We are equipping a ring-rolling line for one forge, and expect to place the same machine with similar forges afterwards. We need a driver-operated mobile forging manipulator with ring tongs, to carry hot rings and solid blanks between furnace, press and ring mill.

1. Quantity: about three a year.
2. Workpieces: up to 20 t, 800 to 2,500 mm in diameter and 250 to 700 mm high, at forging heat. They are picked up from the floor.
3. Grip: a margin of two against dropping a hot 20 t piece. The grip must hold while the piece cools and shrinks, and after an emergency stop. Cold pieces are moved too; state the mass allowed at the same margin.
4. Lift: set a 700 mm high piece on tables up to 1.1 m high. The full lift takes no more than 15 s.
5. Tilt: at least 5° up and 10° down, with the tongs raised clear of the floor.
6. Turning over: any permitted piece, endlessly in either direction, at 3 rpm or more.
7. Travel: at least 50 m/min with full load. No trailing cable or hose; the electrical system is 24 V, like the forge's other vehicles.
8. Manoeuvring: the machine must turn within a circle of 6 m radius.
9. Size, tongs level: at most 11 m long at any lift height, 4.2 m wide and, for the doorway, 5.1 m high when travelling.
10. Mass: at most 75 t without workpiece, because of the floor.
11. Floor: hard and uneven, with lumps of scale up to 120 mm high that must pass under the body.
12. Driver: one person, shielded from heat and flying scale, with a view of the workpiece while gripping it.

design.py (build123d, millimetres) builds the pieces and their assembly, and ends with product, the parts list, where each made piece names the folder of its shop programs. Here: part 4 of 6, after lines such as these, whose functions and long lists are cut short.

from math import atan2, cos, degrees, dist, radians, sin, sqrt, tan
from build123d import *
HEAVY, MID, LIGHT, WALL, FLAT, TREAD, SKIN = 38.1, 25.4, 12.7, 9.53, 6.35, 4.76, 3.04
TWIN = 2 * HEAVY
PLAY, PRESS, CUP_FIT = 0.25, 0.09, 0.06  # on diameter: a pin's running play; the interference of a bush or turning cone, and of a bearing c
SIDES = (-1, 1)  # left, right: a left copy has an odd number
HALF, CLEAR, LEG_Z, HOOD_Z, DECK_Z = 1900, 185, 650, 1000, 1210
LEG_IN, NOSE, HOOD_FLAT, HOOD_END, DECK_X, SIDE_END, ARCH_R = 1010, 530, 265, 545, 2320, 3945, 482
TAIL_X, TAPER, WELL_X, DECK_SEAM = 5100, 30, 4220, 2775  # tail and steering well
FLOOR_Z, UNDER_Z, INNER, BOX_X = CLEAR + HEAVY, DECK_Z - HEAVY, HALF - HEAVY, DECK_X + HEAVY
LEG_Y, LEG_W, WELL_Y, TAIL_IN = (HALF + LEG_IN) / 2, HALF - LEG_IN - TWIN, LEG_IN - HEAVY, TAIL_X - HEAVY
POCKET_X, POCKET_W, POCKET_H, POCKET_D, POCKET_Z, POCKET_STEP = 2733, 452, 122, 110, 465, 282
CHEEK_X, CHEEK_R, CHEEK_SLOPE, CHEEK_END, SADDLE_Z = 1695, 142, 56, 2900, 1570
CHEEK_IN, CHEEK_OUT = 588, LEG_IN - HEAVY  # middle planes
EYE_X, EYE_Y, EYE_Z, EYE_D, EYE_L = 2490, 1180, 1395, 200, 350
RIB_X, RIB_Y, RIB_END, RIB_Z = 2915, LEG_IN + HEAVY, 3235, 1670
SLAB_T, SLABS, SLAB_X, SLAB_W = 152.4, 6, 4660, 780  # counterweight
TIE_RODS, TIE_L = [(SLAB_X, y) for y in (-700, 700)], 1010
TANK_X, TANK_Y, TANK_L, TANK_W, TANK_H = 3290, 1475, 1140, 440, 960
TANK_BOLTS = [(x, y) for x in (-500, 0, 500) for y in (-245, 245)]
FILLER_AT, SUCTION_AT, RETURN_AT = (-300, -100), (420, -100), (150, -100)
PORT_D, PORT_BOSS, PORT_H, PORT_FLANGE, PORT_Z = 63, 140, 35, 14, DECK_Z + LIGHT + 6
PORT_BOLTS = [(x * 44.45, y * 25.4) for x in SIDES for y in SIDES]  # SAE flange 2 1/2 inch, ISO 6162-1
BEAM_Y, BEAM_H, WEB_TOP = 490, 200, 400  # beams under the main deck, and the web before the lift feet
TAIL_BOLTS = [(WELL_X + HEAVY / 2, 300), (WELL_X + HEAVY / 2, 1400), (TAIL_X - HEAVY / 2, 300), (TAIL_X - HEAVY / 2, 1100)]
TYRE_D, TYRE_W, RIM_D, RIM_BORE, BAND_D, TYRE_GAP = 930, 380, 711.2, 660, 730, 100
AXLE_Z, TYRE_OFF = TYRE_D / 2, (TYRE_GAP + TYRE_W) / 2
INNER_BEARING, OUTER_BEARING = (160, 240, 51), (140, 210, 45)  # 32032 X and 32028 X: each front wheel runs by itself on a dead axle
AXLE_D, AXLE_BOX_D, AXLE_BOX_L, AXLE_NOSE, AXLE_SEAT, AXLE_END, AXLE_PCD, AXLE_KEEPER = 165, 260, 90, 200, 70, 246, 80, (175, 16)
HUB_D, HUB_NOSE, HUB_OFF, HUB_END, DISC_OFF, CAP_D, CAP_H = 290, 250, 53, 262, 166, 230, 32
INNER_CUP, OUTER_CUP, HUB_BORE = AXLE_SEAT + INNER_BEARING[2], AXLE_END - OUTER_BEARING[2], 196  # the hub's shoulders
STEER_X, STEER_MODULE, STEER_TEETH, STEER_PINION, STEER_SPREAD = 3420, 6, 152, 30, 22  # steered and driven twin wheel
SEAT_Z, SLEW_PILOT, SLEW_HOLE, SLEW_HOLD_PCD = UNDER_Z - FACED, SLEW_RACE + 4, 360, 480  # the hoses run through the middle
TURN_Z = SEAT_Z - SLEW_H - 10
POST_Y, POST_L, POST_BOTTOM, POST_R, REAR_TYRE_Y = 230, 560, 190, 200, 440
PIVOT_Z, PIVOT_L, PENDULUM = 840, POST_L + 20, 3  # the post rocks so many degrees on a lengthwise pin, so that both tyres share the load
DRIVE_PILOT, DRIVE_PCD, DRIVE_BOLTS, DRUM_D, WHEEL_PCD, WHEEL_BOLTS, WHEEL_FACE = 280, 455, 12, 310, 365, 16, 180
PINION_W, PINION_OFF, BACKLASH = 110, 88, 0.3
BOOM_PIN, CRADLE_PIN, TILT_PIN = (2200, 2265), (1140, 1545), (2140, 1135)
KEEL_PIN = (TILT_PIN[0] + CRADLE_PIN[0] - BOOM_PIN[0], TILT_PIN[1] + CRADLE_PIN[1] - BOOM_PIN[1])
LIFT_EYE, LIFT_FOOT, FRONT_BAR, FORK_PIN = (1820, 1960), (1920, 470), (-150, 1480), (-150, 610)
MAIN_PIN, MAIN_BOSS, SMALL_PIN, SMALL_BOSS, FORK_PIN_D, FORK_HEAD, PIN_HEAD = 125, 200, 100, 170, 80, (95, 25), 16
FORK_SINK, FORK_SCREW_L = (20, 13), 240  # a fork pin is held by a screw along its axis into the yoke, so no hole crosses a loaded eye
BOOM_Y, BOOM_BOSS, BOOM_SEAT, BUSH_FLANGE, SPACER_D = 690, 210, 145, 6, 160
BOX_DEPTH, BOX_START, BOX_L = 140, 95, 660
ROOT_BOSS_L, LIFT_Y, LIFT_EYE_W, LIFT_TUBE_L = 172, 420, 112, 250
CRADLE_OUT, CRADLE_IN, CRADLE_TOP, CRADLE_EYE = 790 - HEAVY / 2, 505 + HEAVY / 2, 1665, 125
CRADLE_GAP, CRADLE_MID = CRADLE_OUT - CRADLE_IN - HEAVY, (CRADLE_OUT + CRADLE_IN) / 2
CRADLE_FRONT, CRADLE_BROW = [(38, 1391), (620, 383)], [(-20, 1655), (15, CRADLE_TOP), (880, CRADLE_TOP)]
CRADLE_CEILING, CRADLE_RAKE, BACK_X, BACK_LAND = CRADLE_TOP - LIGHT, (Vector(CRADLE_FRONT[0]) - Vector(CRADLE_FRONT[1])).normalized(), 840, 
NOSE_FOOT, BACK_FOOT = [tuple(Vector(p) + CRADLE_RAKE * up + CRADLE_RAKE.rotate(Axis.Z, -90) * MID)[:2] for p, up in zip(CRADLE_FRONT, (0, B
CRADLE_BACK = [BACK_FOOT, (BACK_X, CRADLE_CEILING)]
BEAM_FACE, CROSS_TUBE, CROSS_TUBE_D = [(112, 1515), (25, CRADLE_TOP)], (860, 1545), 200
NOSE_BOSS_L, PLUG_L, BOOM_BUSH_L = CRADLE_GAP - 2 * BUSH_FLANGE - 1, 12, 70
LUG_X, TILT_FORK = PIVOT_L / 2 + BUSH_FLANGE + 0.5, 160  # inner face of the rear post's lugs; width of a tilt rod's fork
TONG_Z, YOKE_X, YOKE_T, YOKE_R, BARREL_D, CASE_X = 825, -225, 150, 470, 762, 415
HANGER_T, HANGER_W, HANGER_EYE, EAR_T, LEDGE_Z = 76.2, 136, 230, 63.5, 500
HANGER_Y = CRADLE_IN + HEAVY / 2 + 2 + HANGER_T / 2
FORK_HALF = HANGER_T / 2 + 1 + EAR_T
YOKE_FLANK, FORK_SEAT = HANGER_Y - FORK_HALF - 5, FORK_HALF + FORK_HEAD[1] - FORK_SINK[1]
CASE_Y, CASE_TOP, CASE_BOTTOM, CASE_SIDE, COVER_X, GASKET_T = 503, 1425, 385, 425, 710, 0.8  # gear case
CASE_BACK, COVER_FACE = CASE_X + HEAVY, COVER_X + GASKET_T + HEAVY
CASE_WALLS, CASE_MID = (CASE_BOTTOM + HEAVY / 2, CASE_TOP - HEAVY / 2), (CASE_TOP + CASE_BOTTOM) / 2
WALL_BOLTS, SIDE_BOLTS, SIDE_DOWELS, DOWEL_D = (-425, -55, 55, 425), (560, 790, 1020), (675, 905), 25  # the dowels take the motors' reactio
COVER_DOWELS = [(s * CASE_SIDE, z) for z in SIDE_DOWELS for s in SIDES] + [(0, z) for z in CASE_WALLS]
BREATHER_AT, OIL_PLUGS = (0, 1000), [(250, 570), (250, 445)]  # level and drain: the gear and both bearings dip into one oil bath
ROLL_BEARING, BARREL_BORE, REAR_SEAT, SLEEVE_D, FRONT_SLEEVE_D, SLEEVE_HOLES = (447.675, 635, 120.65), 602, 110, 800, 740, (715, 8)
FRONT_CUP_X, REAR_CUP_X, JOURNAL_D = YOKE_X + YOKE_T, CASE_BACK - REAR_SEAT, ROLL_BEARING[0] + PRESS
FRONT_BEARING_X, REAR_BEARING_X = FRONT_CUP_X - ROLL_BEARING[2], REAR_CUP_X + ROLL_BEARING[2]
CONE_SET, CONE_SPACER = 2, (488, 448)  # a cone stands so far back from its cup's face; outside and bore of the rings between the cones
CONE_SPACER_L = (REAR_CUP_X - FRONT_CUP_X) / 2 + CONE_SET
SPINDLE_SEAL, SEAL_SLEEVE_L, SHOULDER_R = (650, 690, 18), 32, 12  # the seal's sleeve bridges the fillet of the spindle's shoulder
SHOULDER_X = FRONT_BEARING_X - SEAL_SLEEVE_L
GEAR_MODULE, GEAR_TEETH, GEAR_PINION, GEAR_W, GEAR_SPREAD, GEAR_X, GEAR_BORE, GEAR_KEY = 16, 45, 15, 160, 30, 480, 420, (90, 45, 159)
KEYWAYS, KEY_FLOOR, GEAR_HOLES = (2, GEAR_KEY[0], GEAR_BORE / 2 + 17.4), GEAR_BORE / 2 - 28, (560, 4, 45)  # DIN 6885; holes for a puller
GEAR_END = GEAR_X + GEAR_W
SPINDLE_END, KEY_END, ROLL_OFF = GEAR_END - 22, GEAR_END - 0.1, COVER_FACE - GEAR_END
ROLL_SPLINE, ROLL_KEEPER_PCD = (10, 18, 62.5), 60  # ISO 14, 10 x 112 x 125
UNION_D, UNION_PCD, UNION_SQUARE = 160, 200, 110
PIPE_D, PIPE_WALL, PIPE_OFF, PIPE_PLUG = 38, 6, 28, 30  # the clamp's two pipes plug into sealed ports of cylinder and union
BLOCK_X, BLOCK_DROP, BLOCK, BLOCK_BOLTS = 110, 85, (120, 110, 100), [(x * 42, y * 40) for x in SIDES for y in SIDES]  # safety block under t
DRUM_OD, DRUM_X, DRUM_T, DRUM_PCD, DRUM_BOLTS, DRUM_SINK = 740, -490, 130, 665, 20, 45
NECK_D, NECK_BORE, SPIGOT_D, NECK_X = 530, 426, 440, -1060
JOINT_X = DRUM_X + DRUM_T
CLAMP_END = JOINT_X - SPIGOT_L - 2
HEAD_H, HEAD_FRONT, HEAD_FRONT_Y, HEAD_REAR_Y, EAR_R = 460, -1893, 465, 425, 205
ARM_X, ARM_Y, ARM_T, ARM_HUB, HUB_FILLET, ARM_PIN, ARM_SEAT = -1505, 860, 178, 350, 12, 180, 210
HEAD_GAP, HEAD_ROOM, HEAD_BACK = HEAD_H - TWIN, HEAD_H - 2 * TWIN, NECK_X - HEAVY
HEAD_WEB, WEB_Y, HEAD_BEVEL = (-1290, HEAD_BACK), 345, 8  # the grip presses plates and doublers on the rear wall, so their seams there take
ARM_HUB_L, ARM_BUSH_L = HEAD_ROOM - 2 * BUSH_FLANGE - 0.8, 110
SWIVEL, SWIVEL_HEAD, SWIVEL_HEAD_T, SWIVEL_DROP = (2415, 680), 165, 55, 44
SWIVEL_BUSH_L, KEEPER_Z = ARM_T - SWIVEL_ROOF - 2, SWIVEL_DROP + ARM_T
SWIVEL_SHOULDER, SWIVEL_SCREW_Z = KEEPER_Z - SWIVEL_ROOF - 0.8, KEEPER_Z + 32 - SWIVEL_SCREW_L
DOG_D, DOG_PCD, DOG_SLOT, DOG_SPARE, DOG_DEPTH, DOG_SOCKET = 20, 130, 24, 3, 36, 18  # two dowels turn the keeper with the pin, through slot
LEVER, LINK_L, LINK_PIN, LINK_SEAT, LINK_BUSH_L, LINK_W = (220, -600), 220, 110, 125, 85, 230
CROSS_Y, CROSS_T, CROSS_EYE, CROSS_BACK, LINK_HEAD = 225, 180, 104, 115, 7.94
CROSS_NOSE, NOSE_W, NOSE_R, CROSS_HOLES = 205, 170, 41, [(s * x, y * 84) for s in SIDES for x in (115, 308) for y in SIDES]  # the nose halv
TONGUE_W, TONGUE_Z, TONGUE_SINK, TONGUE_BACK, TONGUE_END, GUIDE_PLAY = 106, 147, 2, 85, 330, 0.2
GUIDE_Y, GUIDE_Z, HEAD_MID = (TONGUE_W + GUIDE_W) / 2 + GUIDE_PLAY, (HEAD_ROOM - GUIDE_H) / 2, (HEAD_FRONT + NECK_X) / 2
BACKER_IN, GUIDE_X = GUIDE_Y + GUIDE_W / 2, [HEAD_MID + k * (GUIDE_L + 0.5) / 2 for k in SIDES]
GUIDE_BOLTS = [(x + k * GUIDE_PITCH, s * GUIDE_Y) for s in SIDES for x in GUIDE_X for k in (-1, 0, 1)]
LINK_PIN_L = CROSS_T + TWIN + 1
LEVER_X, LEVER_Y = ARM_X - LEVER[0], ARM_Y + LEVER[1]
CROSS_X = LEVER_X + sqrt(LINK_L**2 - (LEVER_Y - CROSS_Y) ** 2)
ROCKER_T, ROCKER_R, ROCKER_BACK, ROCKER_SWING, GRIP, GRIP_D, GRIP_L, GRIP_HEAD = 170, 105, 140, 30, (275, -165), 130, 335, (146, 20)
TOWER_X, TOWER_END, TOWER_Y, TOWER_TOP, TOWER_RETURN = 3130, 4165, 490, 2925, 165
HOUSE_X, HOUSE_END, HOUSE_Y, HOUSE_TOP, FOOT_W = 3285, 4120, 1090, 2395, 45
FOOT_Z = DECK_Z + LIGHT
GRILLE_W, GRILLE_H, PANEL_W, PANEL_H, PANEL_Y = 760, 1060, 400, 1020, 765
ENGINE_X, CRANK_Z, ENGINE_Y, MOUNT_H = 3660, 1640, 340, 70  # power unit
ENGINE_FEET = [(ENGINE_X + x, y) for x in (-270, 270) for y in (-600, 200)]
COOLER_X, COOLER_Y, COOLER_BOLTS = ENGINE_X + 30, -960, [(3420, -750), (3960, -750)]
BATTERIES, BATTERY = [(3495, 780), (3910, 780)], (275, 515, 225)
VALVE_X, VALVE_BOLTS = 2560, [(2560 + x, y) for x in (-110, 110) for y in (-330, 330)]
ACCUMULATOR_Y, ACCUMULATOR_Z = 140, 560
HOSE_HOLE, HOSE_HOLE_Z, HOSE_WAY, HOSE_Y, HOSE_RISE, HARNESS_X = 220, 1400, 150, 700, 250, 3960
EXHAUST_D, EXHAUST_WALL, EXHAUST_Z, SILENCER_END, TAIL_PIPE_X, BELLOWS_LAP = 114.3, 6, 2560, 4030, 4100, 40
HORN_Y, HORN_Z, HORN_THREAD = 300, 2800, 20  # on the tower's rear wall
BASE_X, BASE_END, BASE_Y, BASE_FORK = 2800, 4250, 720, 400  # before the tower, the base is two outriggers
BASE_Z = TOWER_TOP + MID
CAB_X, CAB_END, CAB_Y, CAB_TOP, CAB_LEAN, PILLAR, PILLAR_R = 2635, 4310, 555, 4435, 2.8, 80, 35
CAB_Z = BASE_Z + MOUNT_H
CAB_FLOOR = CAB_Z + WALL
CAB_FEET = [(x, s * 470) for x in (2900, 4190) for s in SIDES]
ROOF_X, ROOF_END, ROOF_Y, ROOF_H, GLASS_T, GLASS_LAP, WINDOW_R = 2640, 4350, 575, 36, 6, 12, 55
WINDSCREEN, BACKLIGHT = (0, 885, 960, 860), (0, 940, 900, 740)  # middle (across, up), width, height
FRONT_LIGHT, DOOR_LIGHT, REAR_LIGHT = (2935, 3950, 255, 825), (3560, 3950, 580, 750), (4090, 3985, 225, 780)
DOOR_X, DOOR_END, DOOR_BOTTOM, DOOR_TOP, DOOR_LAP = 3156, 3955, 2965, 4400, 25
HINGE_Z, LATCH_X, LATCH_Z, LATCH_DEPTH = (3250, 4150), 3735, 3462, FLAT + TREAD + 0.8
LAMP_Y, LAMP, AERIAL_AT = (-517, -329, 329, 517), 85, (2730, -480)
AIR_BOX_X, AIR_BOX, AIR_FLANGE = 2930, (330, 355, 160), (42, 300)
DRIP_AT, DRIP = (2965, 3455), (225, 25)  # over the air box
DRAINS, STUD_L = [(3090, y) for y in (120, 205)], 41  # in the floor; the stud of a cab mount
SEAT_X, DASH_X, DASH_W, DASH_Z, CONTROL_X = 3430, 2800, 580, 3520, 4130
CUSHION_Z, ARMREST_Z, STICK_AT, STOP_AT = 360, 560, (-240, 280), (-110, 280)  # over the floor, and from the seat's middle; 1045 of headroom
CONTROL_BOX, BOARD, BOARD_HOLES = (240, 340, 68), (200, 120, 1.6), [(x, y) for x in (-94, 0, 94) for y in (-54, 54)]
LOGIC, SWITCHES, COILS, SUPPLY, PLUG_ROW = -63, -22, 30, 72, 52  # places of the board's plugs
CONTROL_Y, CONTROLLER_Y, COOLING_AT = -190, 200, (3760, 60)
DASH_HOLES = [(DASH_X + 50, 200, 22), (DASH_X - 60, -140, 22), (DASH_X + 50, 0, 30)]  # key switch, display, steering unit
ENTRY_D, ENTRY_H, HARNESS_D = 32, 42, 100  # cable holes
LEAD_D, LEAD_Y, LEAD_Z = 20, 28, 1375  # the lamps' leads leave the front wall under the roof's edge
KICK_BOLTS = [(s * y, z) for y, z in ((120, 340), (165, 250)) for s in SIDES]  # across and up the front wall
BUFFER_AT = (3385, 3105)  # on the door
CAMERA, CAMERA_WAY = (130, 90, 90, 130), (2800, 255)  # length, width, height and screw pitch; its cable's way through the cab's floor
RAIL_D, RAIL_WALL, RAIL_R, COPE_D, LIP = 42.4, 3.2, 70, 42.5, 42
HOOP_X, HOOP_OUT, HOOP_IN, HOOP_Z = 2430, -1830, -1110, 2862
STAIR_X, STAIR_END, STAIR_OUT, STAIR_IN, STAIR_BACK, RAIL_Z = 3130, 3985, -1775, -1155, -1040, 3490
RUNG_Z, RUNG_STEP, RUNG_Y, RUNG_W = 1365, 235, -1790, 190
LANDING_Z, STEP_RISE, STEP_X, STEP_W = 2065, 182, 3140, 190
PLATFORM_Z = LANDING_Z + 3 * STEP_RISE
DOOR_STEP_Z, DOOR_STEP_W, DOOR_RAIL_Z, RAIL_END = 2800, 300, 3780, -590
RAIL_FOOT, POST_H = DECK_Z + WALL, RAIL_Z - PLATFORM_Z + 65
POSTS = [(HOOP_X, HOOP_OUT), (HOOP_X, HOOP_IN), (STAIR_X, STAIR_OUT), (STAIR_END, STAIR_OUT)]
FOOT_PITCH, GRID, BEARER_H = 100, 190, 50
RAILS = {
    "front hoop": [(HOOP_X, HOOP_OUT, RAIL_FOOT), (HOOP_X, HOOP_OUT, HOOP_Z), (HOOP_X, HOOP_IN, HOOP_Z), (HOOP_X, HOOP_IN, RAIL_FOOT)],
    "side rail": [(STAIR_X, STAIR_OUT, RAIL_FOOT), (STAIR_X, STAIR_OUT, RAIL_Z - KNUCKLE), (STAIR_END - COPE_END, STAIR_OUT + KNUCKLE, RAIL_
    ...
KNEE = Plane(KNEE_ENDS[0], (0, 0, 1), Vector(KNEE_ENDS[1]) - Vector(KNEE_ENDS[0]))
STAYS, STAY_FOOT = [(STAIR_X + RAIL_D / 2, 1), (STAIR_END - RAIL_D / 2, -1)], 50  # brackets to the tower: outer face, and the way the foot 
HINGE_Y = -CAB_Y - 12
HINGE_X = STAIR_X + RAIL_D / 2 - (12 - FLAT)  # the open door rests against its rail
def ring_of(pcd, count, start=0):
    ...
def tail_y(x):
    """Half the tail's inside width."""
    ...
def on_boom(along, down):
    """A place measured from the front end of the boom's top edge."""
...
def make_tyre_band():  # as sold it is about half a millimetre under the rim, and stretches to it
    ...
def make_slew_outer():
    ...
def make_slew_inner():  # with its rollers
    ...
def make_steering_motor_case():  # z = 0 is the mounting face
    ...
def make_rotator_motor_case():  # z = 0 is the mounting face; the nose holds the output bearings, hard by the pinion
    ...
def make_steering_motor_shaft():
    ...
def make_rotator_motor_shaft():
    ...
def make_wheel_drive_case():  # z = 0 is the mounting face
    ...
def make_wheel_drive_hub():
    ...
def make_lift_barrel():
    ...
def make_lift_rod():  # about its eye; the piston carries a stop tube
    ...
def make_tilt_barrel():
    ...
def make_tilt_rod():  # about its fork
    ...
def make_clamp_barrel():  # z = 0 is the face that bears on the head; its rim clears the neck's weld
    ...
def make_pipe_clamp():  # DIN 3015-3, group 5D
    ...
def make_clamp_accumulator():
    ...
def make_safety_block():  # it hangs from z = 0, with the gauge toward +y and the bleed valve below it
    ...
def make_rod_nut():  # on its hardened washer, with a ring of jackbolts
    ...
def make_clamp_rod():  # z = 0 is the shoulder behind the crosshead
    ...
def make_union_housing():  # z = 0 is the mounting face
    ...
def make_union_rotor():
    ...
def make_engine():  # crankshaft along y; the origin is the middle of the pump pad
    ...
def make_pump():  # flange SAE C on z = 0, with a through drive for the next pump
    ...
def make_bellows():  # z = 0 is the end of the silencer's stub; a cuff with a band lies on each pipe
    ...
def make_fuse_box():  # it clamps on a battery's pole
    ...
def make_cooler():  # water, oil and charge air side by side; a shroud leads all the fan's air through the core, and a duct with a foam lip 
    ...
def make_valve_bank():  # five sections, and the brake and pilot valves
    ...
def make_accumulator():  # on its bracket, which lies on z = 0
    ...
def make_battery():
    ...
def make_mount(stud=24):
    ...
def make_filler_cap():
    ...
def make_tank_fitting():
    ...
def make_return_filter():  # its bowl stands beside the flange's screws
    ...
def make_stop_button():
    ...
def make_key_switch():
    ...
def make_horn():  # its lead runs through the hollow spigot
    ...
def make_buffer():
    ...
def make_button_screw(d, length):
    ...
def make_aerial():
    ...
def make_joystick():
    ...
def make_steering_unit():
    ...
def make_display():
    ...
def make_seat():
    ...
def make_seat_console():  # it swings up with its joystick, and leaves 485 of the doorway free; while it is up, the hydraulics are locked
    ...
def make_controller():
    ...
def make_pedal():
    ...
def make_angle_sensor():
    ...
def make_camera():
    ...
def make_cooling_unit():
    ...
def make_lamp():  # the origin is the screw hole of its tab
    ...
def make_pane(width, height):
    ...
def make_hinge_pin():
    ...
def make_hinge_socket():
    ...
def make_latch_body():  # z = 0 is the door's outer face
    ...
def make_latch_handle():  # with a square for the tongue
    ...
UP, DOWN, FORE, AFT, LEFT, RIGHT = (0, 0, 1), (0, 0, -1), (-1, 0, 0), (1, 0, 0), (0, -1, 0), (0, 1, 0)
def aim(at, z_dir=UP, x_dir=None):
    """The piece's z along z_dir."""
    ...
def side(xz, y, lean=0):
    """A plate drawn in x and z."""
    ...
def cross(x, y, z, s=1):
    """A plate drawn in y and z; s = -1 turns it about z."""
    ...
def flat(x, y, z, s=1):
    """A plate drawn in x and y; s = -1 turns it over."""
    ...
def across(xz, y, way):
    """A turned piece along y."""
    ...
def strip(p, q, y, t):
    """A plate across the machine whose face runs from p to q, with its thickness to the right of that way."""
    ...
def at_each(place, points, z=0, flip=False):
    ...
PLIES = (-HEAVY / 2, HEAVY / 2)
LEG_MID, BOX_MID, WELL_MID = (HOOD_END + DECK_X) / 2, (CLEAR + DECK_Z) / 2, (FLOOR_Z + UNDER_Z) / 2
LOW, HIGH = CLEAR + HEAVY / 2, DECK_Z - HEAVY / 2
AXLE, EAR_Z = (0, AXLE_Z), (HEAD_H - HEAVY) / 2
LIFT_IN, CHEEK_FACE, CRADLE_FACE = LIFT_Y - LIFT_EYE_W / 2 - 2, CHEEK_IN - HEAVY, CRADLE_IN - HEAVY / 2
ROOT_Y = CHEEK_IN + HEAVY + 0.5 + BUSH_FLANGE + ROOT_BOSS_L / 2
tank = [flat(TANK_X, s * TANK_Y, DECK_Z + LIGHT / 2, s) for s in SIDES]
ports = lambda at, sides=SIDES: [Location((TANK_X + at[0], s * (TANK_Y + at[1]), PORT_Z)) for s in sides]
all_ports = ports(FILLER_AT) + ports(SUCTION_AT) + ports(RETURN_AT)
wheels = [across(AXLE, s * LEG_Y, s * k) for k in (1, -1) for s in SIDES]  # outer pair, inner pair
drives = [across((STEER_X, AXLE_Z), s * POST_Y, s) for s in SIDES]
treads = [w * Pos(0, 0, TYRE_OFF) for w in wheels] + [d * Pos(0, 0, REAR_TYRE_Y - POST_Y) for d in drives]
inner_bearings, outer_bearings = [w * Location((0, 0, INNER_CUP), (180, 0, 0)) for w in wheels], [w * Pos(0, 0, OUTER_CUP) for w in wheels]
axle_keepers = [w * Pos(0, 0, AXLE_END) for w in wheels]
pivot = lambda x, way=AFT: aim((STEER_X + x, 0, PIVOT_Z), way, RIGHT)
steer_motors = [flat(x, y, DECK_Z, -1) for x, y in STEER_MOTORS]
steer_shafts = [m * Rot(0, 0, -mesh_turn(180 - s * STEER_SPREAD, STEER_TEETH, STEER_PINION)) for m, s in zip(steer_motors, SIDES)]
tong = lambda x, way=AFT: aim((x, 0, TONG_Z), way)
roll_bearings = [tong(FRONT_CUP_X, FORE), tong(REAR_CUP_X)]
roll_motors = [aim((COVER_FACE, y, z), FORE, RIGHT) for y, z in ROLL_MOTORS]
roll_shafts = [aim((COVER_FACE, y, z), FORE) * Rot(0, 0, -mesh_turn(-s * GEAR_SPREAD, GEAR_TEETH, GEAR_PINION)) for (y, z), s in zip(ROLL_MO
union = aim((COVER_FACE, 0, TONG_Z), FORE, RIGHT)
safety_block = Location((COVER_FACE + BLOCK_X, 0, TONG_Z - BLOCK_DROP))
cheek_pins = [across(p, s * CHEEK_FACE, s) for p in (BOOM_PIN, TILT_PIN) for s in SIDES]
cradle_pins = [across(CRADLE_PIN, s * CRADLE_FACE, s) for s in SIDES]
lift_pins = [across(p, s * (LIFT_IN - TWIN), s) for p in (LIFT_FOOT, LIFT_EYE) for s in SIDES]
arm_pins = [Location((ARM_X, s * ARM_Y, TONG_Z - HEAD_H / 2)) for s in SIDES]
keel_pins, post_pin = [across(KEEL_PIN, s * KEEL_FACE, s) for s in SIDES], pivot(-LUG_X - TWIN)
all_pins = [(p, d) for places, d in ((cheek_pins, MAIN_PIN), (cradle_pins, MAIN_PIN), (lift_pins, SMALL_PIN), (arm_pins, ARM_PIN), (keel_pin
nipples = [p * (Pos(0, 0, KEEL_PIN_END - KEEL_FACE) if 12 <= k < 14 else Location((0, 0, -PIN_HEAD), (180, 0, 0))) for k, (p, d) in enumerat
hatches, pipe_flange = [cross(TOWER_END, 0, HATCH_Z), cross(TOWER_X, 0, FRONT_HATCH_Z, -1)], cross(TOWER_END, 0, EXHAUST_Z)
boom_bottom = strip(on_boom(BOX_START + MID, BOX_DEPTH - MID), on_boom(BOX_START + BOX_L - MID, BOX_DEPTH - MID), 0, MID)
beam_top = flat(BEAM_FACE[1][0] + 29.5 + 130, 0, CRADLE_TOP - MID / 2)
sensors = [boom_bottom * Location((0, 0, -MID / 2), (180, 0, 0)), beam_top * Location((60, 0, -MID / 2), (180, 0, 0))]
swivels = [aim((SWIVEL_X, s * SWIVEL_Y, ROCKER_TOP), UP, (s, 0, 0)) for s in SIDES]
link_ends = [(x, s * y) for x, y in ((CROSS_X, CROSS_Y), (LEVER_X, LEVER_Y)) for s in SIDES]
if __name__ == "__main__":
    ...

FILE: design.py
    link_pins = [Location((*a, TONG_Z - LINK_PIN_L / 2), (0, 0, heading(a, b))) for a, b in zip(link_ends, link_ends[2:] + link_ends[:2])]
    travel_pump = aim((ENGINE_X, ENGINE_Y, CRANK_Z), RIGHT, FORE)
    work_pump = travel_pump * Location((0, 0, 290), (0, 0, 90))
    accumulators = [cross(DECK_X, s * ACCUMULATOR_Y, ACCUMULATOR_Z, -1) for s in SIDES]
    grilles = [across(((HOUSE_X + HOUSE_END) / 2, HOUSE_MID), s * (HOUSE_Y + SKIN / 2), s) for s in SIDES]
    panels = [cross(HOUSE_X - SKIN / 2, s * PANEL_Y, HOUSE_MID, -1) for s in SIDES]
    cab_front = aim((CAB_X, 0, CAB_Z), (sin(radians(CAB_LEAN)), 0, cos(radians(CAB_LEAN))), RIGHT)
    front_wall = cab_front * Rot(90, 0, 0)  # z points into the cab
    cab_rear = aim((CAB_END, 0, CAB_Z), UP, LEFT)
    glazing = lambda window: Location((window[0], GLASS_T / 2, window[1]), (90, 0, 0))
    GLASS_Y, ROOF_Z, BOARD_Z = CAB_Y + GLASS_T / 2, CAB_TOP + TREAD, CAB_FLOOR + 12
    latch = side((LATCH_X, LATCH_Z), -CAB_Y - FLAT)
    board = Location((CONTROL_X, CONTROL_Y, BOARD_Z), (0, 0, 90))
    cooling = Location((*COOLING_AT, ROOF_Z), (0, 0, 90))
    pedals = [Location((DASH_X + 150, s * 300, CAB_FLOOR)) for s in SIDES]
    ears = lambda place, pitch: at_each(place, [(0, -pitch / 2), (0, pitch / 2)], 8)
    camera = Location((0, LEG_Y, HOOD_Z + LIGHT))
    STAIR_MID, LANDING_X = (STAIR_X + STAIR_END) / 2, (HOOP_X + STAIR_X) / 2
    bearers = [STAIR_X + (RAIL_D + FLAT) / 2] + [STAIR_MID + k * GRID for k in range(-1, 3)]  # the first is welded to the door rail, and carries the platform's inner corner
    BATTERY_TOP = DECK_Z + SKIN + BATTERY[2]
    POLE_Y = BATTERIES[0][1] + BATTERY[1] / 2 - 50
    here = Location()

    def each(piece, places):
        return [place * piece for place in places]

    assembly = Compound(children=[
        *each(make_leg_side(), [side(AXLE, s * y) for y in (HALF - HEAVY / 2, LEG_IN + HEAVY / 2) for s in SIDES]),  # Leg side
        *each(make_leg_web(), [side(AXLE, s * (LEG_Y + k)) for k in PLIES for s in SIDES]),  # Leg web
        *each(make_wheel_hood(), [side(AXLE, s * LEG_Y) for s in SIDES]),  # Wheel hood
        flat(0, LEG_Y, HOOD_Z + LIGHT / 2) * make_camera_pad(),  # Camera pad-1
        *each(make_leg_plate(), [flat(LEG_MID, s * LEG_Y, z) for z in (LOW, LEG_Z - HEAVY / 2) for s in SIDES]),  # Leg plate
        *each(make_leg_diaphragm(), [cross(HOOD_END + HEAVY, s * (LEG_Y + k * (LEG_W / 4 + HEAVY / 2)), (CLEAR + LEG_Z) / 2) for k in SIDES for s in SIDES]),  # Leg diaphragm
        flat((CHEEK_X + DECK_X) / 2, 0, LOW) * make_front_floor(),  # Front floor-1
        *each(make_bulkhead(), [cross(DECK_X + HEAVY / 2, 0, CLEAR, s) for s in SIDES]),  # Bulkhead
        side((DECK_X, CLEAR), HEAVY / 2 - HALF) * make_left_side(),  # Left side-1
        side(((DECK_X + SIDE_END) / 2, BOX_MID), HALF - HEAVY / 2) * make_right_side(),  # Right side-1
        *each(make_step_pocket(), [aim((POCKET_X, POCKET_D - INNER, POCKET_Z + k * POCKET_STEP), FORE, UP) for k in range(3)]),  # Step pocket
        *each(make_tail_side(), [Location(((SIDE_END + TAIL_IN) / 2, s * (INNER + tail_y(TAIL_IN)) / 2, BOX_MID), (0, 0, -s * TAPER)) * side((0, 0), s * HEAVY / 2) for s in SIDES]),  # Tail side
        cross(TAIL_X - HEAVY / 2, 0, BOX_MID) * make_tail_end(),  # Tail end-1
        *each(make_side_floor(), [flat(BOX_X, s * WELL_Y, LOW, s) for s in SIDES]),  # Side floor
        flat(WELL_X, 0, LOW) * make_tail_floor(),  # Tail floor-1
        *each(make_well_side(), [side(((BOX_X + WELL_X + HEAVY) / 2, WELL_MID), s * (WELL_Y + HEAVY / 2)) for s in SIDES]),  # Well side
        cross(WELL_X + HEAVY / 2, 0, WELL_MID) * make_well_end(),  # Well end-1
        *each(make_deck_beam(), [side(((BOX_X + WELL_X) / 2, UNDER_Z - BEAM_H / 2), s * BEAM_Y) for s in SIDES]),  # Deck beam
        flat(BOX_X, -WELL_Y, HIGH, -1) * make_left_deck(),  # Left deck-1
        flat(BOX_X, WELL_Y, HIGH) * make_right_deck(),  # Right deck-1
        flat(BOX_X, 0, HIGH) * make_front_deck(),  # Front deck-1
        flat(STEER_X, 0, HIGH) * make_main_deck(),  # Main deck-1
        flat(STEER_X, 0, SEAT_Z, -1) * make_slew_seat(),  # Slew seat-1
        *each(make_outer_cheek(), [side(BOOM_PIN, s * (CHEEK_OUT - k)) for k in PLIES for s in SIDES]),  # Outer cheek
        *each(make_inner_cheek(), [side(BOOM_PIN, s * (CHEEK_IN + k)) for k in PLIES for s in SIDES]),  # Inner cheek
        *each(make_lift_foot(), [side(LIFT_FOOT, s * (LIFT_IN - HEAVY)) for s in SIDES]),  # Lift foot
        cross(CHEEK_X + HEAVY / 2, 0, (FLOOR_Z + WEB_TOP) / 2) * make_lift_web(),  # Lift web-1
        *each(make_lifting_eye(), [side((EYE_X, EYE_Z), s * (EYE_Y + k)) for k in PLIES for s in SIDES]),  # Lifting eye
        *each(make_deck_rib(), [side((RIB_X, DECK_Z), s * (RIB_Y + k)) for k in PLIES for s in SIDES]),  # Deck rib
        *each(make_cheek_boss(), [across(p, s * (y + HEAVY), -s) for y in (CHEEK_IN, CHEEK_OUT) for p in (BOOM_PIN, TILT_PIN) for s in SIDES]),  # Cheek boss
        *each(make_lift_boss(), [across(LIFT_FOOT, s * LIFT_IN, -s) for s in SIDES]),  # Foot boss
        *each(make_lift_tube(), [across(LIFT_FOOT, s * (LIFT_IN + LIFT_EYE_W + 4), s) for s in SIDES]),  # Foot tube
        *each(make_axle_housing(), wheels[:2]),  # Axle housing
        *each(make_ballast_slab(), [flat(SLAB_X, 0, FLOOR_Z + (k + 0.5) * SLAB_T) for k in range(SLABS)]),  # Ballast slab
        *each(make_tie_rod(), at_each(here, TIE_RODS, CLEAR - 28 + TIE_L)),  # Tie rod
        *each(make_nut(24, 36, 21.5), at_each(here, TIE_RODS, CLEAR, True) + at_each(here, TIE_RODS, FLOOR_Z + SLABS * SLAB_T)),  # Tie nut
        *each(make_tail_lid(), [flat(WELL_X, 0, DECK_Z + FLAT / 2, s) for s in SIDES]),  # Tail lid
        *each(make_tank_lid(), tank),  # Tank lid
        *each(make_tank_wall(), [Location((TANK_X, s * TANK_Y, DECK_Z - TANK_H / 2), (0, 0, a)) for a in (0, 180) for s in SIDES]),  # Tank wall
        *each(make_tank_bottom(), [flat(TANK_X, s * TANK_Y, DECK_Z - TANK_H - TREAD / 2) for s in SIDES]),  # Tank bottom
        *each(make_tank_boss(), all_ports),  # Tank boss
        *each(make_filler_cap(), ports(FILLER_AT)),  # Filler cap
        *each(make_tank_fitting(), ports(SUCTION_AT) + ports(RETURN_AT, (-1,))),  # Tank fitting
        *each(make_return_filter(), ports(RETURN_AT, (1,))),  # Return filter

        *each(make_axle(), wheels[:2]),  # Axle
        *each(make_bearing_cup(INNER_BEARING), inner_bearings),  # Axle bearing cup
        *each(make_bearing_cone(INNER_BEARING), inner_bearings),  # Axle bearing cone
        *each(make_bearing_cup(OUTER_BEARING), outer_bearings),  # Outer bearing cup
        *each(make_bearing_cone(OUTER_BEARING), outer_bearings),  # Outer bearing cone
        *each(make_axle_spacer(), [w * Pos(0, 0, INNER_CUP - CONE_SET) for w in wheels]),  # Axle spacer
        *each(make_axle_keeper(), axle_keepers),  # Axle keeper
        *each(make_ring(AXLE_NOSE, INNER_BEARING[1], 15), [w * Pos(0, 0, HUB_OFF) for w in wheels]),  # Axle seal
        *each(make_wheel_hub(), wheels),  # Wheel hub
        *each(make_front_disc(), [w * Pos(0, 0, DISC_OFF) for w in wheels]),  # Front disc
        *each(make_hub_cap(), [w * Pos(0, 0, HUB_END) for w in wheels]),  # Hub cap
        *each(make_rim(), treads),  # Rim
        *each(make_tyre(), treads),  # Tyre
        *each(make_tyre_band(), [t * Pos(0, 0, -TYRE_W / 2) for t in treads]),  # Tyre band
        *each(make_rear_disc(), [d * Pos(0, 0, WHEEL_FACE + HEAVY / 2) for d in drives]),  # Rear disc
        *each(make_wheel_drive_case(), drives),  # Wheel drive case
        *each(make_wheel_drive_hub(), drives),  # Wheel drive hub
        flat(STEER_X, 0, TURN_Z) * make_turntable(),  # Turntable-1
        *each(make_post_lug(), [cross(STEER_X + s * (LUG_X + HEAVY + k), 0, PIVOT_Z) for k in PLIES for s in SIDES]),  # Post lug
        *each(make_cheek_boss(), [pivot(s * LUG_X, (s, 0, 0)) for s in SIDES]),  # Post boss
        pivot(0) * make_post_tube(),  # Post tube-1
        *each(make_boom_bush(), [pivot(s * PIVOT_L / 2, (-s, 0, 0)) for s in SIDES]),  # Post bush
        post_pin * make_post_pin(),  # Post pin-1
        *each(make_post_side(), [side((STEER_X, AXLE_Z), s * (POST_Y - HEAVY / 2)) for s in SIDES]),  # Post side
        *each(make_post_end(), [cross(STEER_X + s * (POST_L - HEAVY) / 2, 0, PIVOT_Z) for s in SIDES]),  # Post end
        flat(STEER_X, 0, POST_BOTTOM + HEAVY / 2) * make_post_tie(),  # Post tie-1
        flat(STEER_X, 0, TURN_Z) * make_slew_outer(),  # Slewing ring outer-1
        flat(STEER_X, 0, TURN_Z) * make_slew_inner(),  # Slewing ring inner-1
        *each(make_steering_motor_case(), steer_motors),  # Steering motor case
        *each(make_steering_motor_shaft(), steer_shafts),  # Steering motor shaft
        *each(make_steering_pinion(), [m * Pos(0, 0, PINION_OFF) for m in steer_shafts]),  # Steering pinion
        *each(make_pinion_keeper(), [m * Pos(0, 0, PINION_OFF + PINION_W) for m in steer_shafts]),  # Pinion keeper

        *each(make_boom_side(), [side(BOOM_PIN, s * (BOOM_Y + k)) for k in PLIES for s in SIDES]),  # Boom side
        *each(make_boom_doubler(), [side(BOOM_PIN, s * (BOOM_Y + TWIN + k)) for k in PLIES for s in SIDES]),  # Boom doubler
        strip(on_boom(BOX_START, 0), on_boom(BOX_START + BOX_L, 0), 0, MID) * make_boom_top(),  # Boom top-1
        boom_bottom * make_boom_bottom(),  # Boom bottom-1
        *each(make_boom_wall(), [strip(on_boom(BOX_START, BOX_DEPTH), on_boom(BOX_START, MID), 0, MID), strip(on_boom(BOX_START + BOX_L, MID), on_boom(BOX_START + BOX_L, BOX_DEPTH), 0, MID)]),  # Boom wall
        *each(make_boom_lug(), [side(LIFT_EYE, s * y) for y in (LIFT_IN - HEAVY, LIFT_IN + LIFT_EYE_W + 4 + HEAVY) for s in SIDES]),  # Boom lug
        *each(make_lift_boss(), [across(LIFT_EYE, s * LIFT_IN, -s) for s in SIDES]),  # Lift boss
        *each(make_lift_tube(), [across(LIFT_EYE, s * (LIFT_IN + LIFT_EYE_W + 4), s) for s in SIDES]),  # Lift tube
        *each(make_boom_root_boss(), [across(BOOM_PIN, s * ROOT_Y, s) for s in SIDES]),  # Boom root boss
        *each(make_boom_nose_boss(), [across(CRADLE_PIN, s * CRADLE_MID, s) for s in SIDES]),  # Boom nose boss
        *each(make_boom_bush(), [across(p, s * (y + k * n / 2), -s * k) for p, y, n in ((BOOM_PIN, ROOT_Y, ROOT_BOSS_L), (CRADLE_PIN, CRADLE_MID, NOSE_BOSS_L)) for k in SIDES for s in SIDES]),  # Boom bush
        *each(make_boom_spacer(), [across(BOOM_PIN, s * (CHEEK_OUT - HEAVY), -s) for s in SIDES]),  # Boom spacer
        *each(make_cheek_pin(), cheek_pins),  # Cheek pin
        *each(make_cradle_pin(), cradle_pins),  # Cradle pin
        *each(make_lift_pin(), lift_pins),  # Lift pin
        *each(make_lift_barrel(), [side(LIFT_FOOT, s * LIFT_Y, heading(LIFT_FOOT, LIFT_EYE)) for s in SIDES]),  # Lift barrel
        *each(make_lift_rod(), [side(LIFT_EYE, s * LIFT_Y, heading(LIFT_FOOT, LIFT_EYE)) for s in SIDES]),  # Lift rod
        *each(make_tilt_barrel(), [side(TILT_PIN, s * CRADLE_OUT, heading(TILT_PIN, KEEL_PIN)) * Rot(180, 0, 0) for s in SIDES]),  # Tilt barrel
        *each(make_tilt_rod(), [side(KEEL_PIN, s * CRADLE_OUT, heading(TILT_PIN, KEEL_PIN)) for s in SIDES]),  # Tilt rod
        *each(make_angle_sensor(), sensors),  # Angle sensor

        *each(make_cradle_side(), [side(CRADLE_PIN, s * y) for y in (CRADLE_IN, CRADLE_OUT) for s in SIDES]),  # Cradle side
        *each(make_cradle_front(), [strip(*CRADLE_FRONT[::-1], s * CRADLE_MID, MID) for s in SIDES]),  # Cradle front
        *each(make_cradle_roof(), [side(CRADLE_BROW[1], s * CRADLE_MID) for s in SIDES]),  # Cradle roof
        *each(make_cradle_nose(), [cross(NOSE_FOOT[0], s * CRADLE_MID, (NOSE_FOOT[1] + CRADLE_CEILING) / 2) for s in SIDES]),  # Cradle nose
        *each(make_cradle_back(), [strip(*CRADLE_BACK, s * CRADLE_MID, MID) for s in SIDES]),  # Cradle back
        strip(*BEAM_FACE, 0, LIGHT) * make_beam_face(),  # Beam face-1
        beam_top * make_beam_top(),  # Beam top-1
        side(CROSS_TUBE, 0) * make_cross_tube(),  # Cross tube-1
        *each(make_cradle_boss(), [across(p, s * (y + HEAVY / 2), -s) for y in (CRADLE_IN, CRADLE_OUT) for p in (CRADLE_PIN, KEEL_PIN) for s in SIDES]),  # Cradle boss
        *each(make_bar_boss(), [across(FRONT_BAR, s * (y + HEAVY / 2), -s) for y in (CRADLE_IN, CRADLE_OUT) for s in SIDES]),  # Bar boss
        side(FRONT_BAR, 0) * make_front_bar(),  # Front bar-1
        *each(make_bar_plug(), [side(FRONT_BAR, s * (CRADLE_OUT + (HEAVY - PLUG_L) / 2)) for s in SIDES]),  # Bar plug
        *each(make_keel_pin(), keel_pins),  # Keel pin
        *each(make_hanger(), [side(FRONT_BAR, s * HANGER_Y, -90) for s in SIDES]),  # Hanger
        *each(make_fork_pin(), [across(FORK_PIN, s * HANGER_Y, s) for s in SIDES]),  # Fork pin
        *each(make_set_screw(30), [Location((FRONT_BAR[0], s * HANGER_Y, FRONT_BAR[1] + (SMALL_PIN - PLAY) / 2 + 30)) for s in SIDES]),  # Set screw
        *each(make_cap_screw(12, FORK_SCREW_L), [across(FORK_PIN, s * (HANGER_Y + FORK_SEAT), s) for s in SIDES]),  # Fork screw
        cross(YOKE_X + YOKE_T / 2, 0, TONG_Z) * make_yoke(),  # Yoke-1
        *each(make_fork_ear(), [side(FORK_PIN, s * (HANGER_Y + k * (FORK_HALF - EAR_T / 2)), -90) for k in SIDES for s in SIDES]),  # Fork ear
        cross(YOKE_X + YOKE_T, 0, TONG_Z) * make_barrel(),  # Barrel-1
        cross(REAR_CUP_X, 0, TONG_Z) * make_bearing_sleeve(),  # Bearing sleeve-1
        cross(FRONT_CUP_X, 0, TONG_Z) * Rot(0, 180, 0) * make_front_sleeve(),  # Front sleeve-1
        cross(CASE_X + HEAVY / 2, 0, TONG_Z) * make_case_front(),  # Case front-1
        *each(make_keel(), [side(KEEL_PIN, s * (CASE_Y - HEAVY / 2)) for s in SIDES]),  # Keel
        *each(make_keel_boss(), [across(KEEL_PIN, s * CASE_Y, -s) for s in SIDES]),  # Keel boss
        *each(make_case_wall(), [flat(COVER_X - CASE_DEPTH / 2, 0, z) for z in CASE_WALLS]),  # Case wall
        *each(make_case_side(), [side((COVER_X - CASE_DEPTH / 2, CASE_MID), s * CASE_SIDE) for s in SIDES]),  # Case side
        cross(COVER_X, 0, TONG_Z) * make_case_gasket(),  # Case gasket-1
        *each(make_ring(0, DOWEL_D, 70), [aim((COVER_X - 35, y, z), AFT) for y, z in COVER_DOWELS]),  # Cover dowel
        cross(COVER_FACE - HEAVY / 2, 0, TONG_Z) * make_case_cover(),  # Case cover-1
        *each(make_screw_plug(12), [aim((COVER_FACE, y, z), AFT) for y, z in OIL_PLUGS]),  # Oil plug
        aim((COVER_FACE, *BREATHER_AT), AFT) * make_breather(),  # Breather-1
        *each(make_bearing_cup(ROLL_BEARING), roll_bearings),  # Spindle bearing cup
        *each(make_bearing_cone(ROLL_BEARING), roll_bearings),  # Spindle bearing cone
        tong(YOKE_X) * make_ring(*SPINDLE_SEAL),  # Spindle seal-1
        tong(SHOULDER_X) * make_seal_sleeve(),  # Seal sleeve-1
        tong(JOINT_X) * make_spindle(),  # Spindle-1
        *each(make_cone_spacer(), [tong(FRONT_CUP_X - CONE_SET + k * CONE_SPACER_L) for k in (0, 1)]),  # Cone spacer
        tong(REAR_BEARING_X) * make_gear_spacer(),  # Gear spacer-1
        *each(make_gear_key(), [flat(KEY_END, 0, TONG_Z + s * KEY_FLOOR, s) for s in SIDES]),  # Gear key
        tong(GEAR_X) * make_rotator_gear(),  # Rotator gear-1
        tong(GEAR_END) * make_spindle_cap(),  # Spindle cap-1
        *each(make_rotator_motor_case(), roll_motors),  # Rotator motor case
        *each(make_rotator_motor_shaft(), roll_shafts),  # Rotator motor shaft
        *each(make_rotator_pinion(), [m * Pos(0, 0, ROLL_OFF) for m in roll_shafts]),  # Rotator pinion
        *each(make_rotator_keeper(), [m * Pos(0, 0, ROLL_OFF + GEAR_W) for m in roll_shafts]),  # Rotator keeper
        union * make_union_housing(),  # Union housing-1
        union * make_union_rotor(),  # Union rotor-1
        safety_block * make_safety_block(),  # Safety block-1
        safety_block * aim((0, -BLOCK[1] / 2, -BLOCK[2] / 2), LEFT) * make_clamp_accumulator(),  # Clamp accumulator-1
        tong(JOINT_X + DRUM_T, FORE) * make_drum(),  # Drum-1
        tong(JOINT_X, FORE) * make_neck_flange(),  # Neck flange-1
        tong(NECK_X) * make_neck(),  # Neck-1

        flat(ARM_X, 0, TONG_Z + EAR_Z) * make_head_top(),  # Head top-1
        flat(ARM_X, 0, TONG_Z - EAR_Z) * make_head_bottom(),  # Head bottom-1
        flat(ARM_X, 0, TONG_Z + (HEAD_GAP - HEAVY) / 2) * make_top_doubler(),  # Top doubler-1
        flat(ARM_X, 0, TONG_Z - (HEAD_GAP - HEAVY) / 2) * make_bottom_doubler(),  # Bottom doubler-1
        *each(make_rail_backer(), [flat(ARM_X, 0, TONG_Z + k * (HEAD_ROOM - FLAT) / 2, s) for k in SIDES for s in SIDES]),  # Rail backer
        *each(make_head_web(), [side((sum(HEAD_WEB) / 2, TONG_Z), s * (WEB_Y + HEAVY / 2)) for s in SIDES]),  # Head web
        cross(HEAD_FRONT + HEAVY / 2, 0, TONG_Z) * make_head_front(),  # Head front-1

        cross(NECK_X - HEAVY / 2, 0, TONG_Z) * make_head_rear(),  # Head rear-1
        *each(make_guide_rail(), [flat(x, s * GUIDE_Y, TONG_Z + k * GUIDE_Z) for k in SIDES for x in GUIDE_X for s in SIDES]),  # Guide rail
        tong(NECK_X) * make_clamp_barrel(),  # Clamp barrel-1
        *each(make_clamp_pipe(), [aim((CLAMP_END - PIPE_PLUG + 0.5, s * PIPE_OFF, TONG_Z), AFT) for s in SIDES]),  # Clamp pipe
        tong((CLAMP_END + GEAR_END) / 2) * make_pipe_clamp(),  # Pipe clamp-1
        tong(CROSS_X + CROSS_BACK) * make_clamp_rod(),  # Clamp rod-1
        aim((CROSS_X, 0, TONG_Z), UP, RIGHT) * make_crosshead(),  # Crosshead-1
        *each(make_guide_tongue(), [flat(CROSS_X + (TONGUE_BACK - TONGUE_END) / 2, 0, TONG_Z + k * (TONGUE_Z + CROSS_T / 2 - TONGUE_SINK) / 2) for k in SIDES]),  # Guide tongue
        tong(CROSS_X - CROSS_NOSE, FORE) * make_rod_nut(),  # Rod nut-1
        *each(make_clamp_link(), [Location(((CROSS_X + LEVER_X) / 2, s * (CROSS_Y + LEVER_Y) / 2, TONG_Z + k * (CROSS_T + 1 + HEAVY) / 2), (0, 0, heading((CROSS_X, s * CROSS_Y), (LEVER_X, s * LEVER_Y)))) for k in SIDES for s in SIDES]),  # Clamp link
        *each(make_link_pin(), link_pins),  # Link pin
        *each(make_link_cap(), [p * Pos(0, 0, LINK_PIN_L) for p in link_pins[:2]]),  # Link cap
        *each(make_link_bush(), [flat(x, y, TONG_Z + k * t / 2, -k) for k in SIDES for (x, y), t in zip(link_ends, (CROSS_T, CROSS_T, ARM_T, ARM_T))]),  # Link bush
        aim((ARM_X, -ARM_Y, TONG_Z), UP, FORE) * make_left_arm(),  # Left arm-1
        aim((ARM_X, ARM_Y, TONG_Z), DOWN, FORE) * make_right_arm(),  # Right arm-1
        *each(make_arm_bush(), [flat(ARM_X, s * ARM_Y, TONG_Z + k * ARM_HUB_L / 2, -k) for k in SIDES for s in SIDES]),  # Arm bush
        *each(make_arm_pin(), arm_pins),  # Arm pin
        *each(make_swivel_bush(), [p * Pos(0, 0, SWIVEL_DROP) for p in swivels]),  # Swivel bush
        *each(make_swivel_pin(), swivels),  # Swivel pin
        *each(make_rocker(), [p * Pos(0, 0, -ROCKER_T / 2) for p in swivels]),  # Rocker
        *each(make_ring(0, DOG_D, 70), [q for p in swivels for q in at_each(p, DOGS, SWIVEL_SHOULDER - DOG_DEPTH)]),  # Swivel dowel
        *each(make_swivel_keeper(), [p * Pos(0, 0, KEEPER_Z) for p in swivels]),  # Swivel keeper
        *each(make_grip_pin(), [p * Location((k * GRIP[0], GRIP[1], 0), (180, 0, 0)) for k in SIDES for p in swivels]),  # Grip pin

        *each(make_mount(), at_each(here, ENGINE_FEET, DECK_Z)),  # Mount
        *each(make_mount(STUD_L), at_each(here, CAB_FEET, BASE_Z)),  # Cab mount
        *each(make_nut(16, 24, 14.8), at_each(here, CAB_FEET, TOWER_TOP, True)),  # Mount nut
        Location((ENGINE_X, ENGINE_Y, CRANK_Z)) * make_engine(),  # Engine-1
        travel_pump * make_pump(),  # Travel pump-1
        work_pump * make_pump(),  # Work pump-1
        Location((COOLER_X, COOLER_Y, DECK_Z)) * make_cooler(),  # Cooler-1
        Location((VALVE_X, 0, DECK_Z)) * make_valve_bank(),  # Valve bank-1
        *each(make_accumulator(), accumulators),  # Accumulator
        *each(make_battery_tray(), at_each(here, BATTERIES, DECK_Z, True)),  # Battery tray
        *each(make_battery(), at_each(here, BATTERIES, DECK_Z + SKIN)),  # Battery
        *each(make_battery_clamp(), at_each(here, BATTERIES, BATTERY_TOP + FLAT / 2)),  # Battery clamp
        Location((BATTERIES[1][0] + 80, POLE_Y, BATTERY_TOP)) * make_fuse_box(),  # Fuse box-1
        flat(TOWER_X, 0, DECK_Z + LIGHT / 2) * make_tower_foot(),  # Tower foot-1
        aim((TOWER_X, 0, FOOT_Z), UP, RIGHT) * make_tower_front(),  # Tower front-1
        aim((TOWER_END, 0, FOOT_Z), UP, LEFT) * make_tower_rear(),  # Tower rear-1
        *each(make_tower_side(), [side(TOWER_SIDE, s * (TOWER_Y - WALL / 2)) for s in SIDES]),  # Tower side
        *each(make_tower_hatch(), hatches),  # Tower hatch
        pipe_flange * make_pipe_flange(),  # Pipe flange-1
        aim((TAIL_PIPE_X, 0, EXHAUST_Z), AFT) * make_tail_pipe(),  # Tail pipe-1
        aim((SILENCER_END, 0, EXHAUST_Z), AFT) * make_bellows(),  # Exhaust bellows-1
        aim((TOWER_END, HORN_Y, HORN_Z), AFT) * make_horn(),  # Horn-1
        *each(make_hood_wall(), [flat((HOUSE_X + HOUSE_END) / 2, s * HOUSE_Y, HOUSE_MID, s) for s in SIDES]),  # Hood wall
        flat((HOUSE_X + HOUSE_END) / 2, -(HOUSE_Y + TOWER_Y) / 2, HOUSE_TOP - TREAD / 2) * make_cooler_lid(),  # Cooler lid-1
        flat((HOUSE_X + HOUSE_END) / 2, (HOUSE_Y + TOWER_Y) / 2, HOUSE_TOP - TREAD / 2) * make_hood_lid(),  # Hood lid-1
        *each(make_hood_panel(), panels),  # Hood panel
        *each(make_grille(), grilles),  # Grille
        flat((BASE_X + BASE_END) / 2, 0, TOWER_TOP + MID / 2) * make_cab_base(),  # Cab base-1

        flat(CAB_X, 0, CAB_Z + WALL / 2) * make_cab_floor(),  # Cab floor-1
        cab_front * make_cab_front(),  # Cab front-1
        front_wall * Pos(0, 0, TREAD) * make_kick_plate(),  # Kick plate-1
        *each(make_button_screw(6, 12), at_each(front_wall, KICK_BOLTS, 0, True)),  # Kick screw
        *each(make_grommet(LEAD_D), at_each(front_wall, [(s * LEAD_Y, LEAD_Z) for s in SIDES], 0, True) + [flat(*CAMERA_WAY, CAB_Z, -1)]),  # Lamp grommet
        side(BUFFER_AT, -CAB_Y - FLAT) * make_buffer(),  # Door buffer-1
        cab_rear * make_cab_rear(),  # Cab rear-1
        side((CAB_X, CAB_Z), TREAD / 2 - CAB_Y) * make_cab_left(),  # Cab left-1
        side((CAB_X, CAB_Z), CAB_Y - TREAD / 2) * make_cab_right(),  # Cab right-1
        flat((ROOF_X + ROOF_END) / 2, 0, ROOF_Z) * make_cab_roof(),  # Cab roof-1
        side((AIR_BOX_X, CAB_Z + AIR_BOX[1] / 2), -CAB_Y - AIR_BOX[2]) * make_air_box(),  # Air box-1
        side((AIR_BOX_X - (AIR_BOX[0] + AIR_FLANGE[0]) / 2, CAB_Z + AIR_BOX[1] / 2), -CAB_Y - SKIN / 2) * make_air_box_flange(),  # Air box flange-1
        flat(DRIP_AT[0], -CAB_Y - DRIP[1] / 2, DRIP_AT[1]) * make_drip_strip(),  # Drip strip-1
        *each(make_breather(), at_each(here, DRAINS, CAB_Z, True)),  # Floor drain
        cross(DASH_X, 0, DASH_Z) * make_dash(),  # Dash-1
        side((DOOR_X, DOOR_BOTTOM), -CAB_Y - FLAT / 2) * make_door(),  # Door-1
        *each(make_hinge_pin(), [Location((HINGE_X, HINGE_Y, z)) for z in HINGE_Z]),  # Hinge pin
        *each(make_hinge_socket(), [Location((HINGE_X, HINGE_Y, z)) for z in HINGE_Z]),  # Hinge socket
        latch * make_latch_body(),  # Latch body-1
        latch * make_latch_handle(),  # Latch handle-1
        latch * Pos(0, 0, -LATCH_DEPTH) * make_latch_tongue(),  # Latch tongue-1
        cab_front * glazing(WINDSCREEN) * make_pane(*WINDSCREEN[2:]),  # Windscreen-1
        cab_rear * glazing(BACKLIGHT) * make_pane(*BACKLIGHT[2:]),  # Rear pane-1
        *each(make_pane(*FRONT_LIGHT[2:]), [side(FRONT_LIGHT, s * GLASS_Y) for s in SIDES]),  # Front quarter pane
        *each(make_pane(*DOOR_LIGHT[2:]), [side(DOOR_LIGHT, -GLASS_Y - FLAT), side(DOOR_LIGHT, GLASS_Y)]),  # Side pane
        *each(make_pane(*REAR_LIGHT[2:]), [side(REAR_LIGHT, s * GLASS_Y) for s in SIDES]),  # Rear quarter pane
        *each(make_lamp(), [Location((ROOF_X + 40, y, ROOF_Z)) for y in LAMP_Y]),  # Lamp
        Location((*AERIAL_AT, ROOF_Z)) * make_aerial(),  # Aerial-1
        camera * make_camera(),  # Camera-1
        cooling * make_cooling_unit(),  # Air conditioner-1
        Location((SEAT_X, 0, CAB_FLOOR)) * make_seat(),  # Seat-1
        Location((SEAT_X, 0, CAB_FLOOR)) * make_seat_console(),  # Seat console-1
        *each(make_joystick(), [Location((SEAT_X + STICK_AT[0], s * STICK_AT[1], CAB_FLOOR + ARMREST_Z)) for s in SIDES]),  # Joystick
        *each(make_pedal(), pedals),  # Pedal
        Location((*DASH_HOLES[2][:2], DASH_Z)) * make_steering_unit(),  # Steering unit-1
        Location((SEAT_X + STOP_AT[0], STOP_AT[1], CAB_FLOOR + ARMREST_Z)) * make_stop_button(),  # Stop button-1
        Location((*DASH_HOLES[0][:2], DASH_Z)) * make_key_switch(),  # Key switch-1
        Location((*DASH_HOLES[1][:2], DASH_Z)) * make_display(),  # Display-1
        *each(make_nut(22, 28, 7), [flat(x, y, DASH_Z - TREAD, -1) for x, y, d in DASH_HOLES[:2]]),  # Dash nut
        flat(*DASH_HOLES[2][:2], DASH_Z - TREAD, -1) * make_nut(30, 40, 7),  # Column nut-1
        Location((CONTROL_X, CONTROLLER_Y, CAB_FLOOR)) * make_controller(),  # Controller-1
        flat(CONTROL_X, CONTROL_Y, CAB_FLOOR, -1) * make_control_box(),  # Control box-1
        flat(CONTROL_X, CONTROL_Y, CAB_FLOOR + CONTROL_BOX[2] + SKIN / 2) * make_control_lid(),  # Control lid-1
        *each(make_ring(8.4, 14, CONTROL_BOX[2] - SKIN), at_each(Location((CONTROL_X, CONTROL_Y, CAB_FLOOR)), ring_of(260, 2, 90), SKIN)),  # Lid spacer
        *each(make_grommet(ENTRY_D), [aim((CONTROL_X - CONTROL_BOX[0] / 2, CONTROL_Y + y, CAB_FLOOR + ENTRY_H), FORE) for y in (LOGIC, SWITCHES, COILS, SUPPLY)]),  # Grommet
        *each(make_grommet(HARNESS_D), [flat(HARNESS_X, 0, CAB_Z, -1), flat(HARNESS_X, 0, BASE_Z)]),  # Harness grommet
        *each(make_grommet(HOSE_WAY), [aim((HOUSE_END, s * HOSE_Y, HOUSE_MID + k * HOSE_RISE), AFT) for k in SIDES for s in SIDES]),  # Hood grommet
        *each(make_grommet(HOSE_HOLE), [aim((TOWER_X, 0, HOSE_HOLE_Z), FORE), flat(STEER_X, 0, DECK_Z)]),  # Hose grommet
        *each(make_ring(4, 7.1, 12), at_each(board, BOARD_HOLES, -12)),  # Standoff
        board * make_driver_board(),  # Driver board-1

        *each(make_rail_foot(), at_each(here, POSTS, DECK_Z + WALL / 2)),  # Rail foot
        Location(RAILS["front hoop"][0]) * make_front_hoop(),  # Front hoop-1
        Location(RAILS["side rail"][0]) * make_side_rail(),  # Side rail-1
        Location(RAILS["rear rail"][0]) * make_rear_rail(),  # Rear rail-1
        Location(RAILS["door rail"][0]) * make_door_rail(),  # Door rail-1
        *each(make_rail_plug(), [aim(RAILS[name][-1], RIGHT) for name in ("door rail", "rear rail")]),  # Rail plug
        KNEE.location * make_knee_rail(),  # Knee rail-1
        Location((STAIR_END, STAIR_BACK, PLATFORM_Z - 65)) * make_rear_post(),  # Rear post-1
        *each(make_rung(), [Location((LANDING_X, RUNG_Y, RUNG_Z + k * RUNG_STEP)) for k in range(3)]),  # Rung
        Location((LANDING_X, (HOOP_OUT + HOOP_IN) / 2, LANDING_Z)) * make_landing(),  # Landing-1
        *each(make_landing_bearer(), [cross(LANDING_X + x, (HOOP_OUT + HOOP_IN) / 2, LANDING_Z - TREAD) for x in (0, 310)]),  # Landing bearer
        cross(HOOP_X - WALL / 2, (HOOP_OUT + HOOP_IN) / 2, LANDING_Z - LIP / 2) * make_toe_bar(),  # Toe bar-1
        *each(make_stair_step(), [Location((STEP_X, (STAIR_OUT + STAIR_IN) / 2, LANDING_Z + k * STEP_RISE), (0, 0, 90)) for k in (1, 2)]),  # Stair step
        side((STAIR_X + RAIL_D / 2, PLATFORM_Z), STAIR_OUT - FLAT / 2) * make_stringer(),  # Stringer-1
        flat(STAIR_MID, (STAIR_OUT + STAIR_BACK - 10) / 2, PLATFORM_Z - TREAD / 2) * make_platform(),  # Platform-1
        *each(make_platform_bearer(), [cross(x, (STAIR_OUT + STAIR_BACK - FLAT) / 2, PLATFORM_Z - TREAD - BEARER_H / 2) for x in bearers]),  # Platform bearer
        side((STAIR_MID, PLATFORM_Z - TREAD - 32.5), STAIR_BACK - FLAT / 2) * make_platform_beam(),  # Platform beam-1
        cross(STAIR_X + (RAIL_D + FLAT) / 2, (STAIR_BACK + DOOR_STEP_W + STAIR_IN - 15) / 2, DOOR_STEP_Z) * make_front_step_cheek(),  # Front step cheek-1
        cross(STAIR_END - (RAIL_D + FLAT) / 2, STAIR_BACK + (DOOR_STEP_W - 15) / 2, DOOR_STEP_Z) * make_rear_step_cheek(),  # Rear step cheek-1
        Location((STAIR_MID, STAIR_BACK + DOOR_STEP_W / 2, DOOR_STEP_Z)) * make_door_step(),  # Door step-1
        *each(make_step_bracket(), [aim((x, -TOWER_Y, DOOR_STEP_Z), (0, 0, way), (way, 0, 0)) for x, way in STAYS]),  # Step bracket

        *each(make_cap_screw(12, 30), [q for p, d in all_pins for q in at_each(p, head_screws(d), -PIN_HEAD, True)]),  # Pin screw
        *each(make_cap_screw(12, 30), [q for p in link_pins for q in at_each(p, head_screws(LINK_PIN, 1), -LINK_HEAD, True)] + [p * Pos(0, 0, LINK_PIN_L + LINK_HEAD) for p in link_pins[:2]]),  # Link screw
        *each(make_grease_nipple(), nipples + [p * Location((0, 0, -LINK_HEAD), (180, 0, 0)) for p in link_pins] + [q for p in swivels for q in at_each(p, DOGS[:1], -ROCKER_T, True)]),  # Grease nipple
        *each(make_cap_screw(12, 30), [q for p in all_ports for q in at_each(p, PORT_BOLTS, PORT_FLANGE)]),  # Port screw
        *each(make_cap_screw(12, 30), [Location((TANK_X + x, s * (TANK_Y + y), DECK_Z + LIGHT)) for x, y in TANK_BOLTS for s in SIDES] + [Location((x, s * y, DECK_Z + FLAT)) for x, y in TAIL_BOLTS for s in SIDES]),  # Lid screw
        *each(make_cap_screw(12, 30), at_each(here, VALVE_BOLTS, DECK_Z + 12) + at_each(here, COOLER_BOLTS, DECK_Z + 10) + at_each(here, [(x + k * FOOT_PITCH / 2, y) for x, y in POSTS for k in SIDES], RAIL_FOOT)),  # Deck screw
        *each(make_cap_screw(12, 30), [m * Pos(0, 0, PINION_OFF + PINION_W + 10) for m in steer_shafts] + [q for m in roll_shafts for q in at_each(m, ring_of(ROLL_KEEPER_PCD, 3), ROLL_OFF + GEAR_W + 10)]),  # Pinion screw
        *each(make_cap_screw(12, 30), at_each(union, ring_of(UNION_PCD, 4, 45), -12, True)),  # Union screw
        *each(make_cap_screw(12, 120), at_each(safety_block, BLOCK_BOLTS, -BLOCK[2], True)),  # Block screw
        *each(make_cap_screw(20, 90), at_each(tong(GEAR_END), END_HOLES, HEAVY)),  # Spindle screw
        *each(make_cap_screw(20, 70), [flat(x, y, TONG_Z + k * HEAD_GAP / 2, k) for k in SIDES for x, y in GUIDE_BOLTS]),  # Guide screw
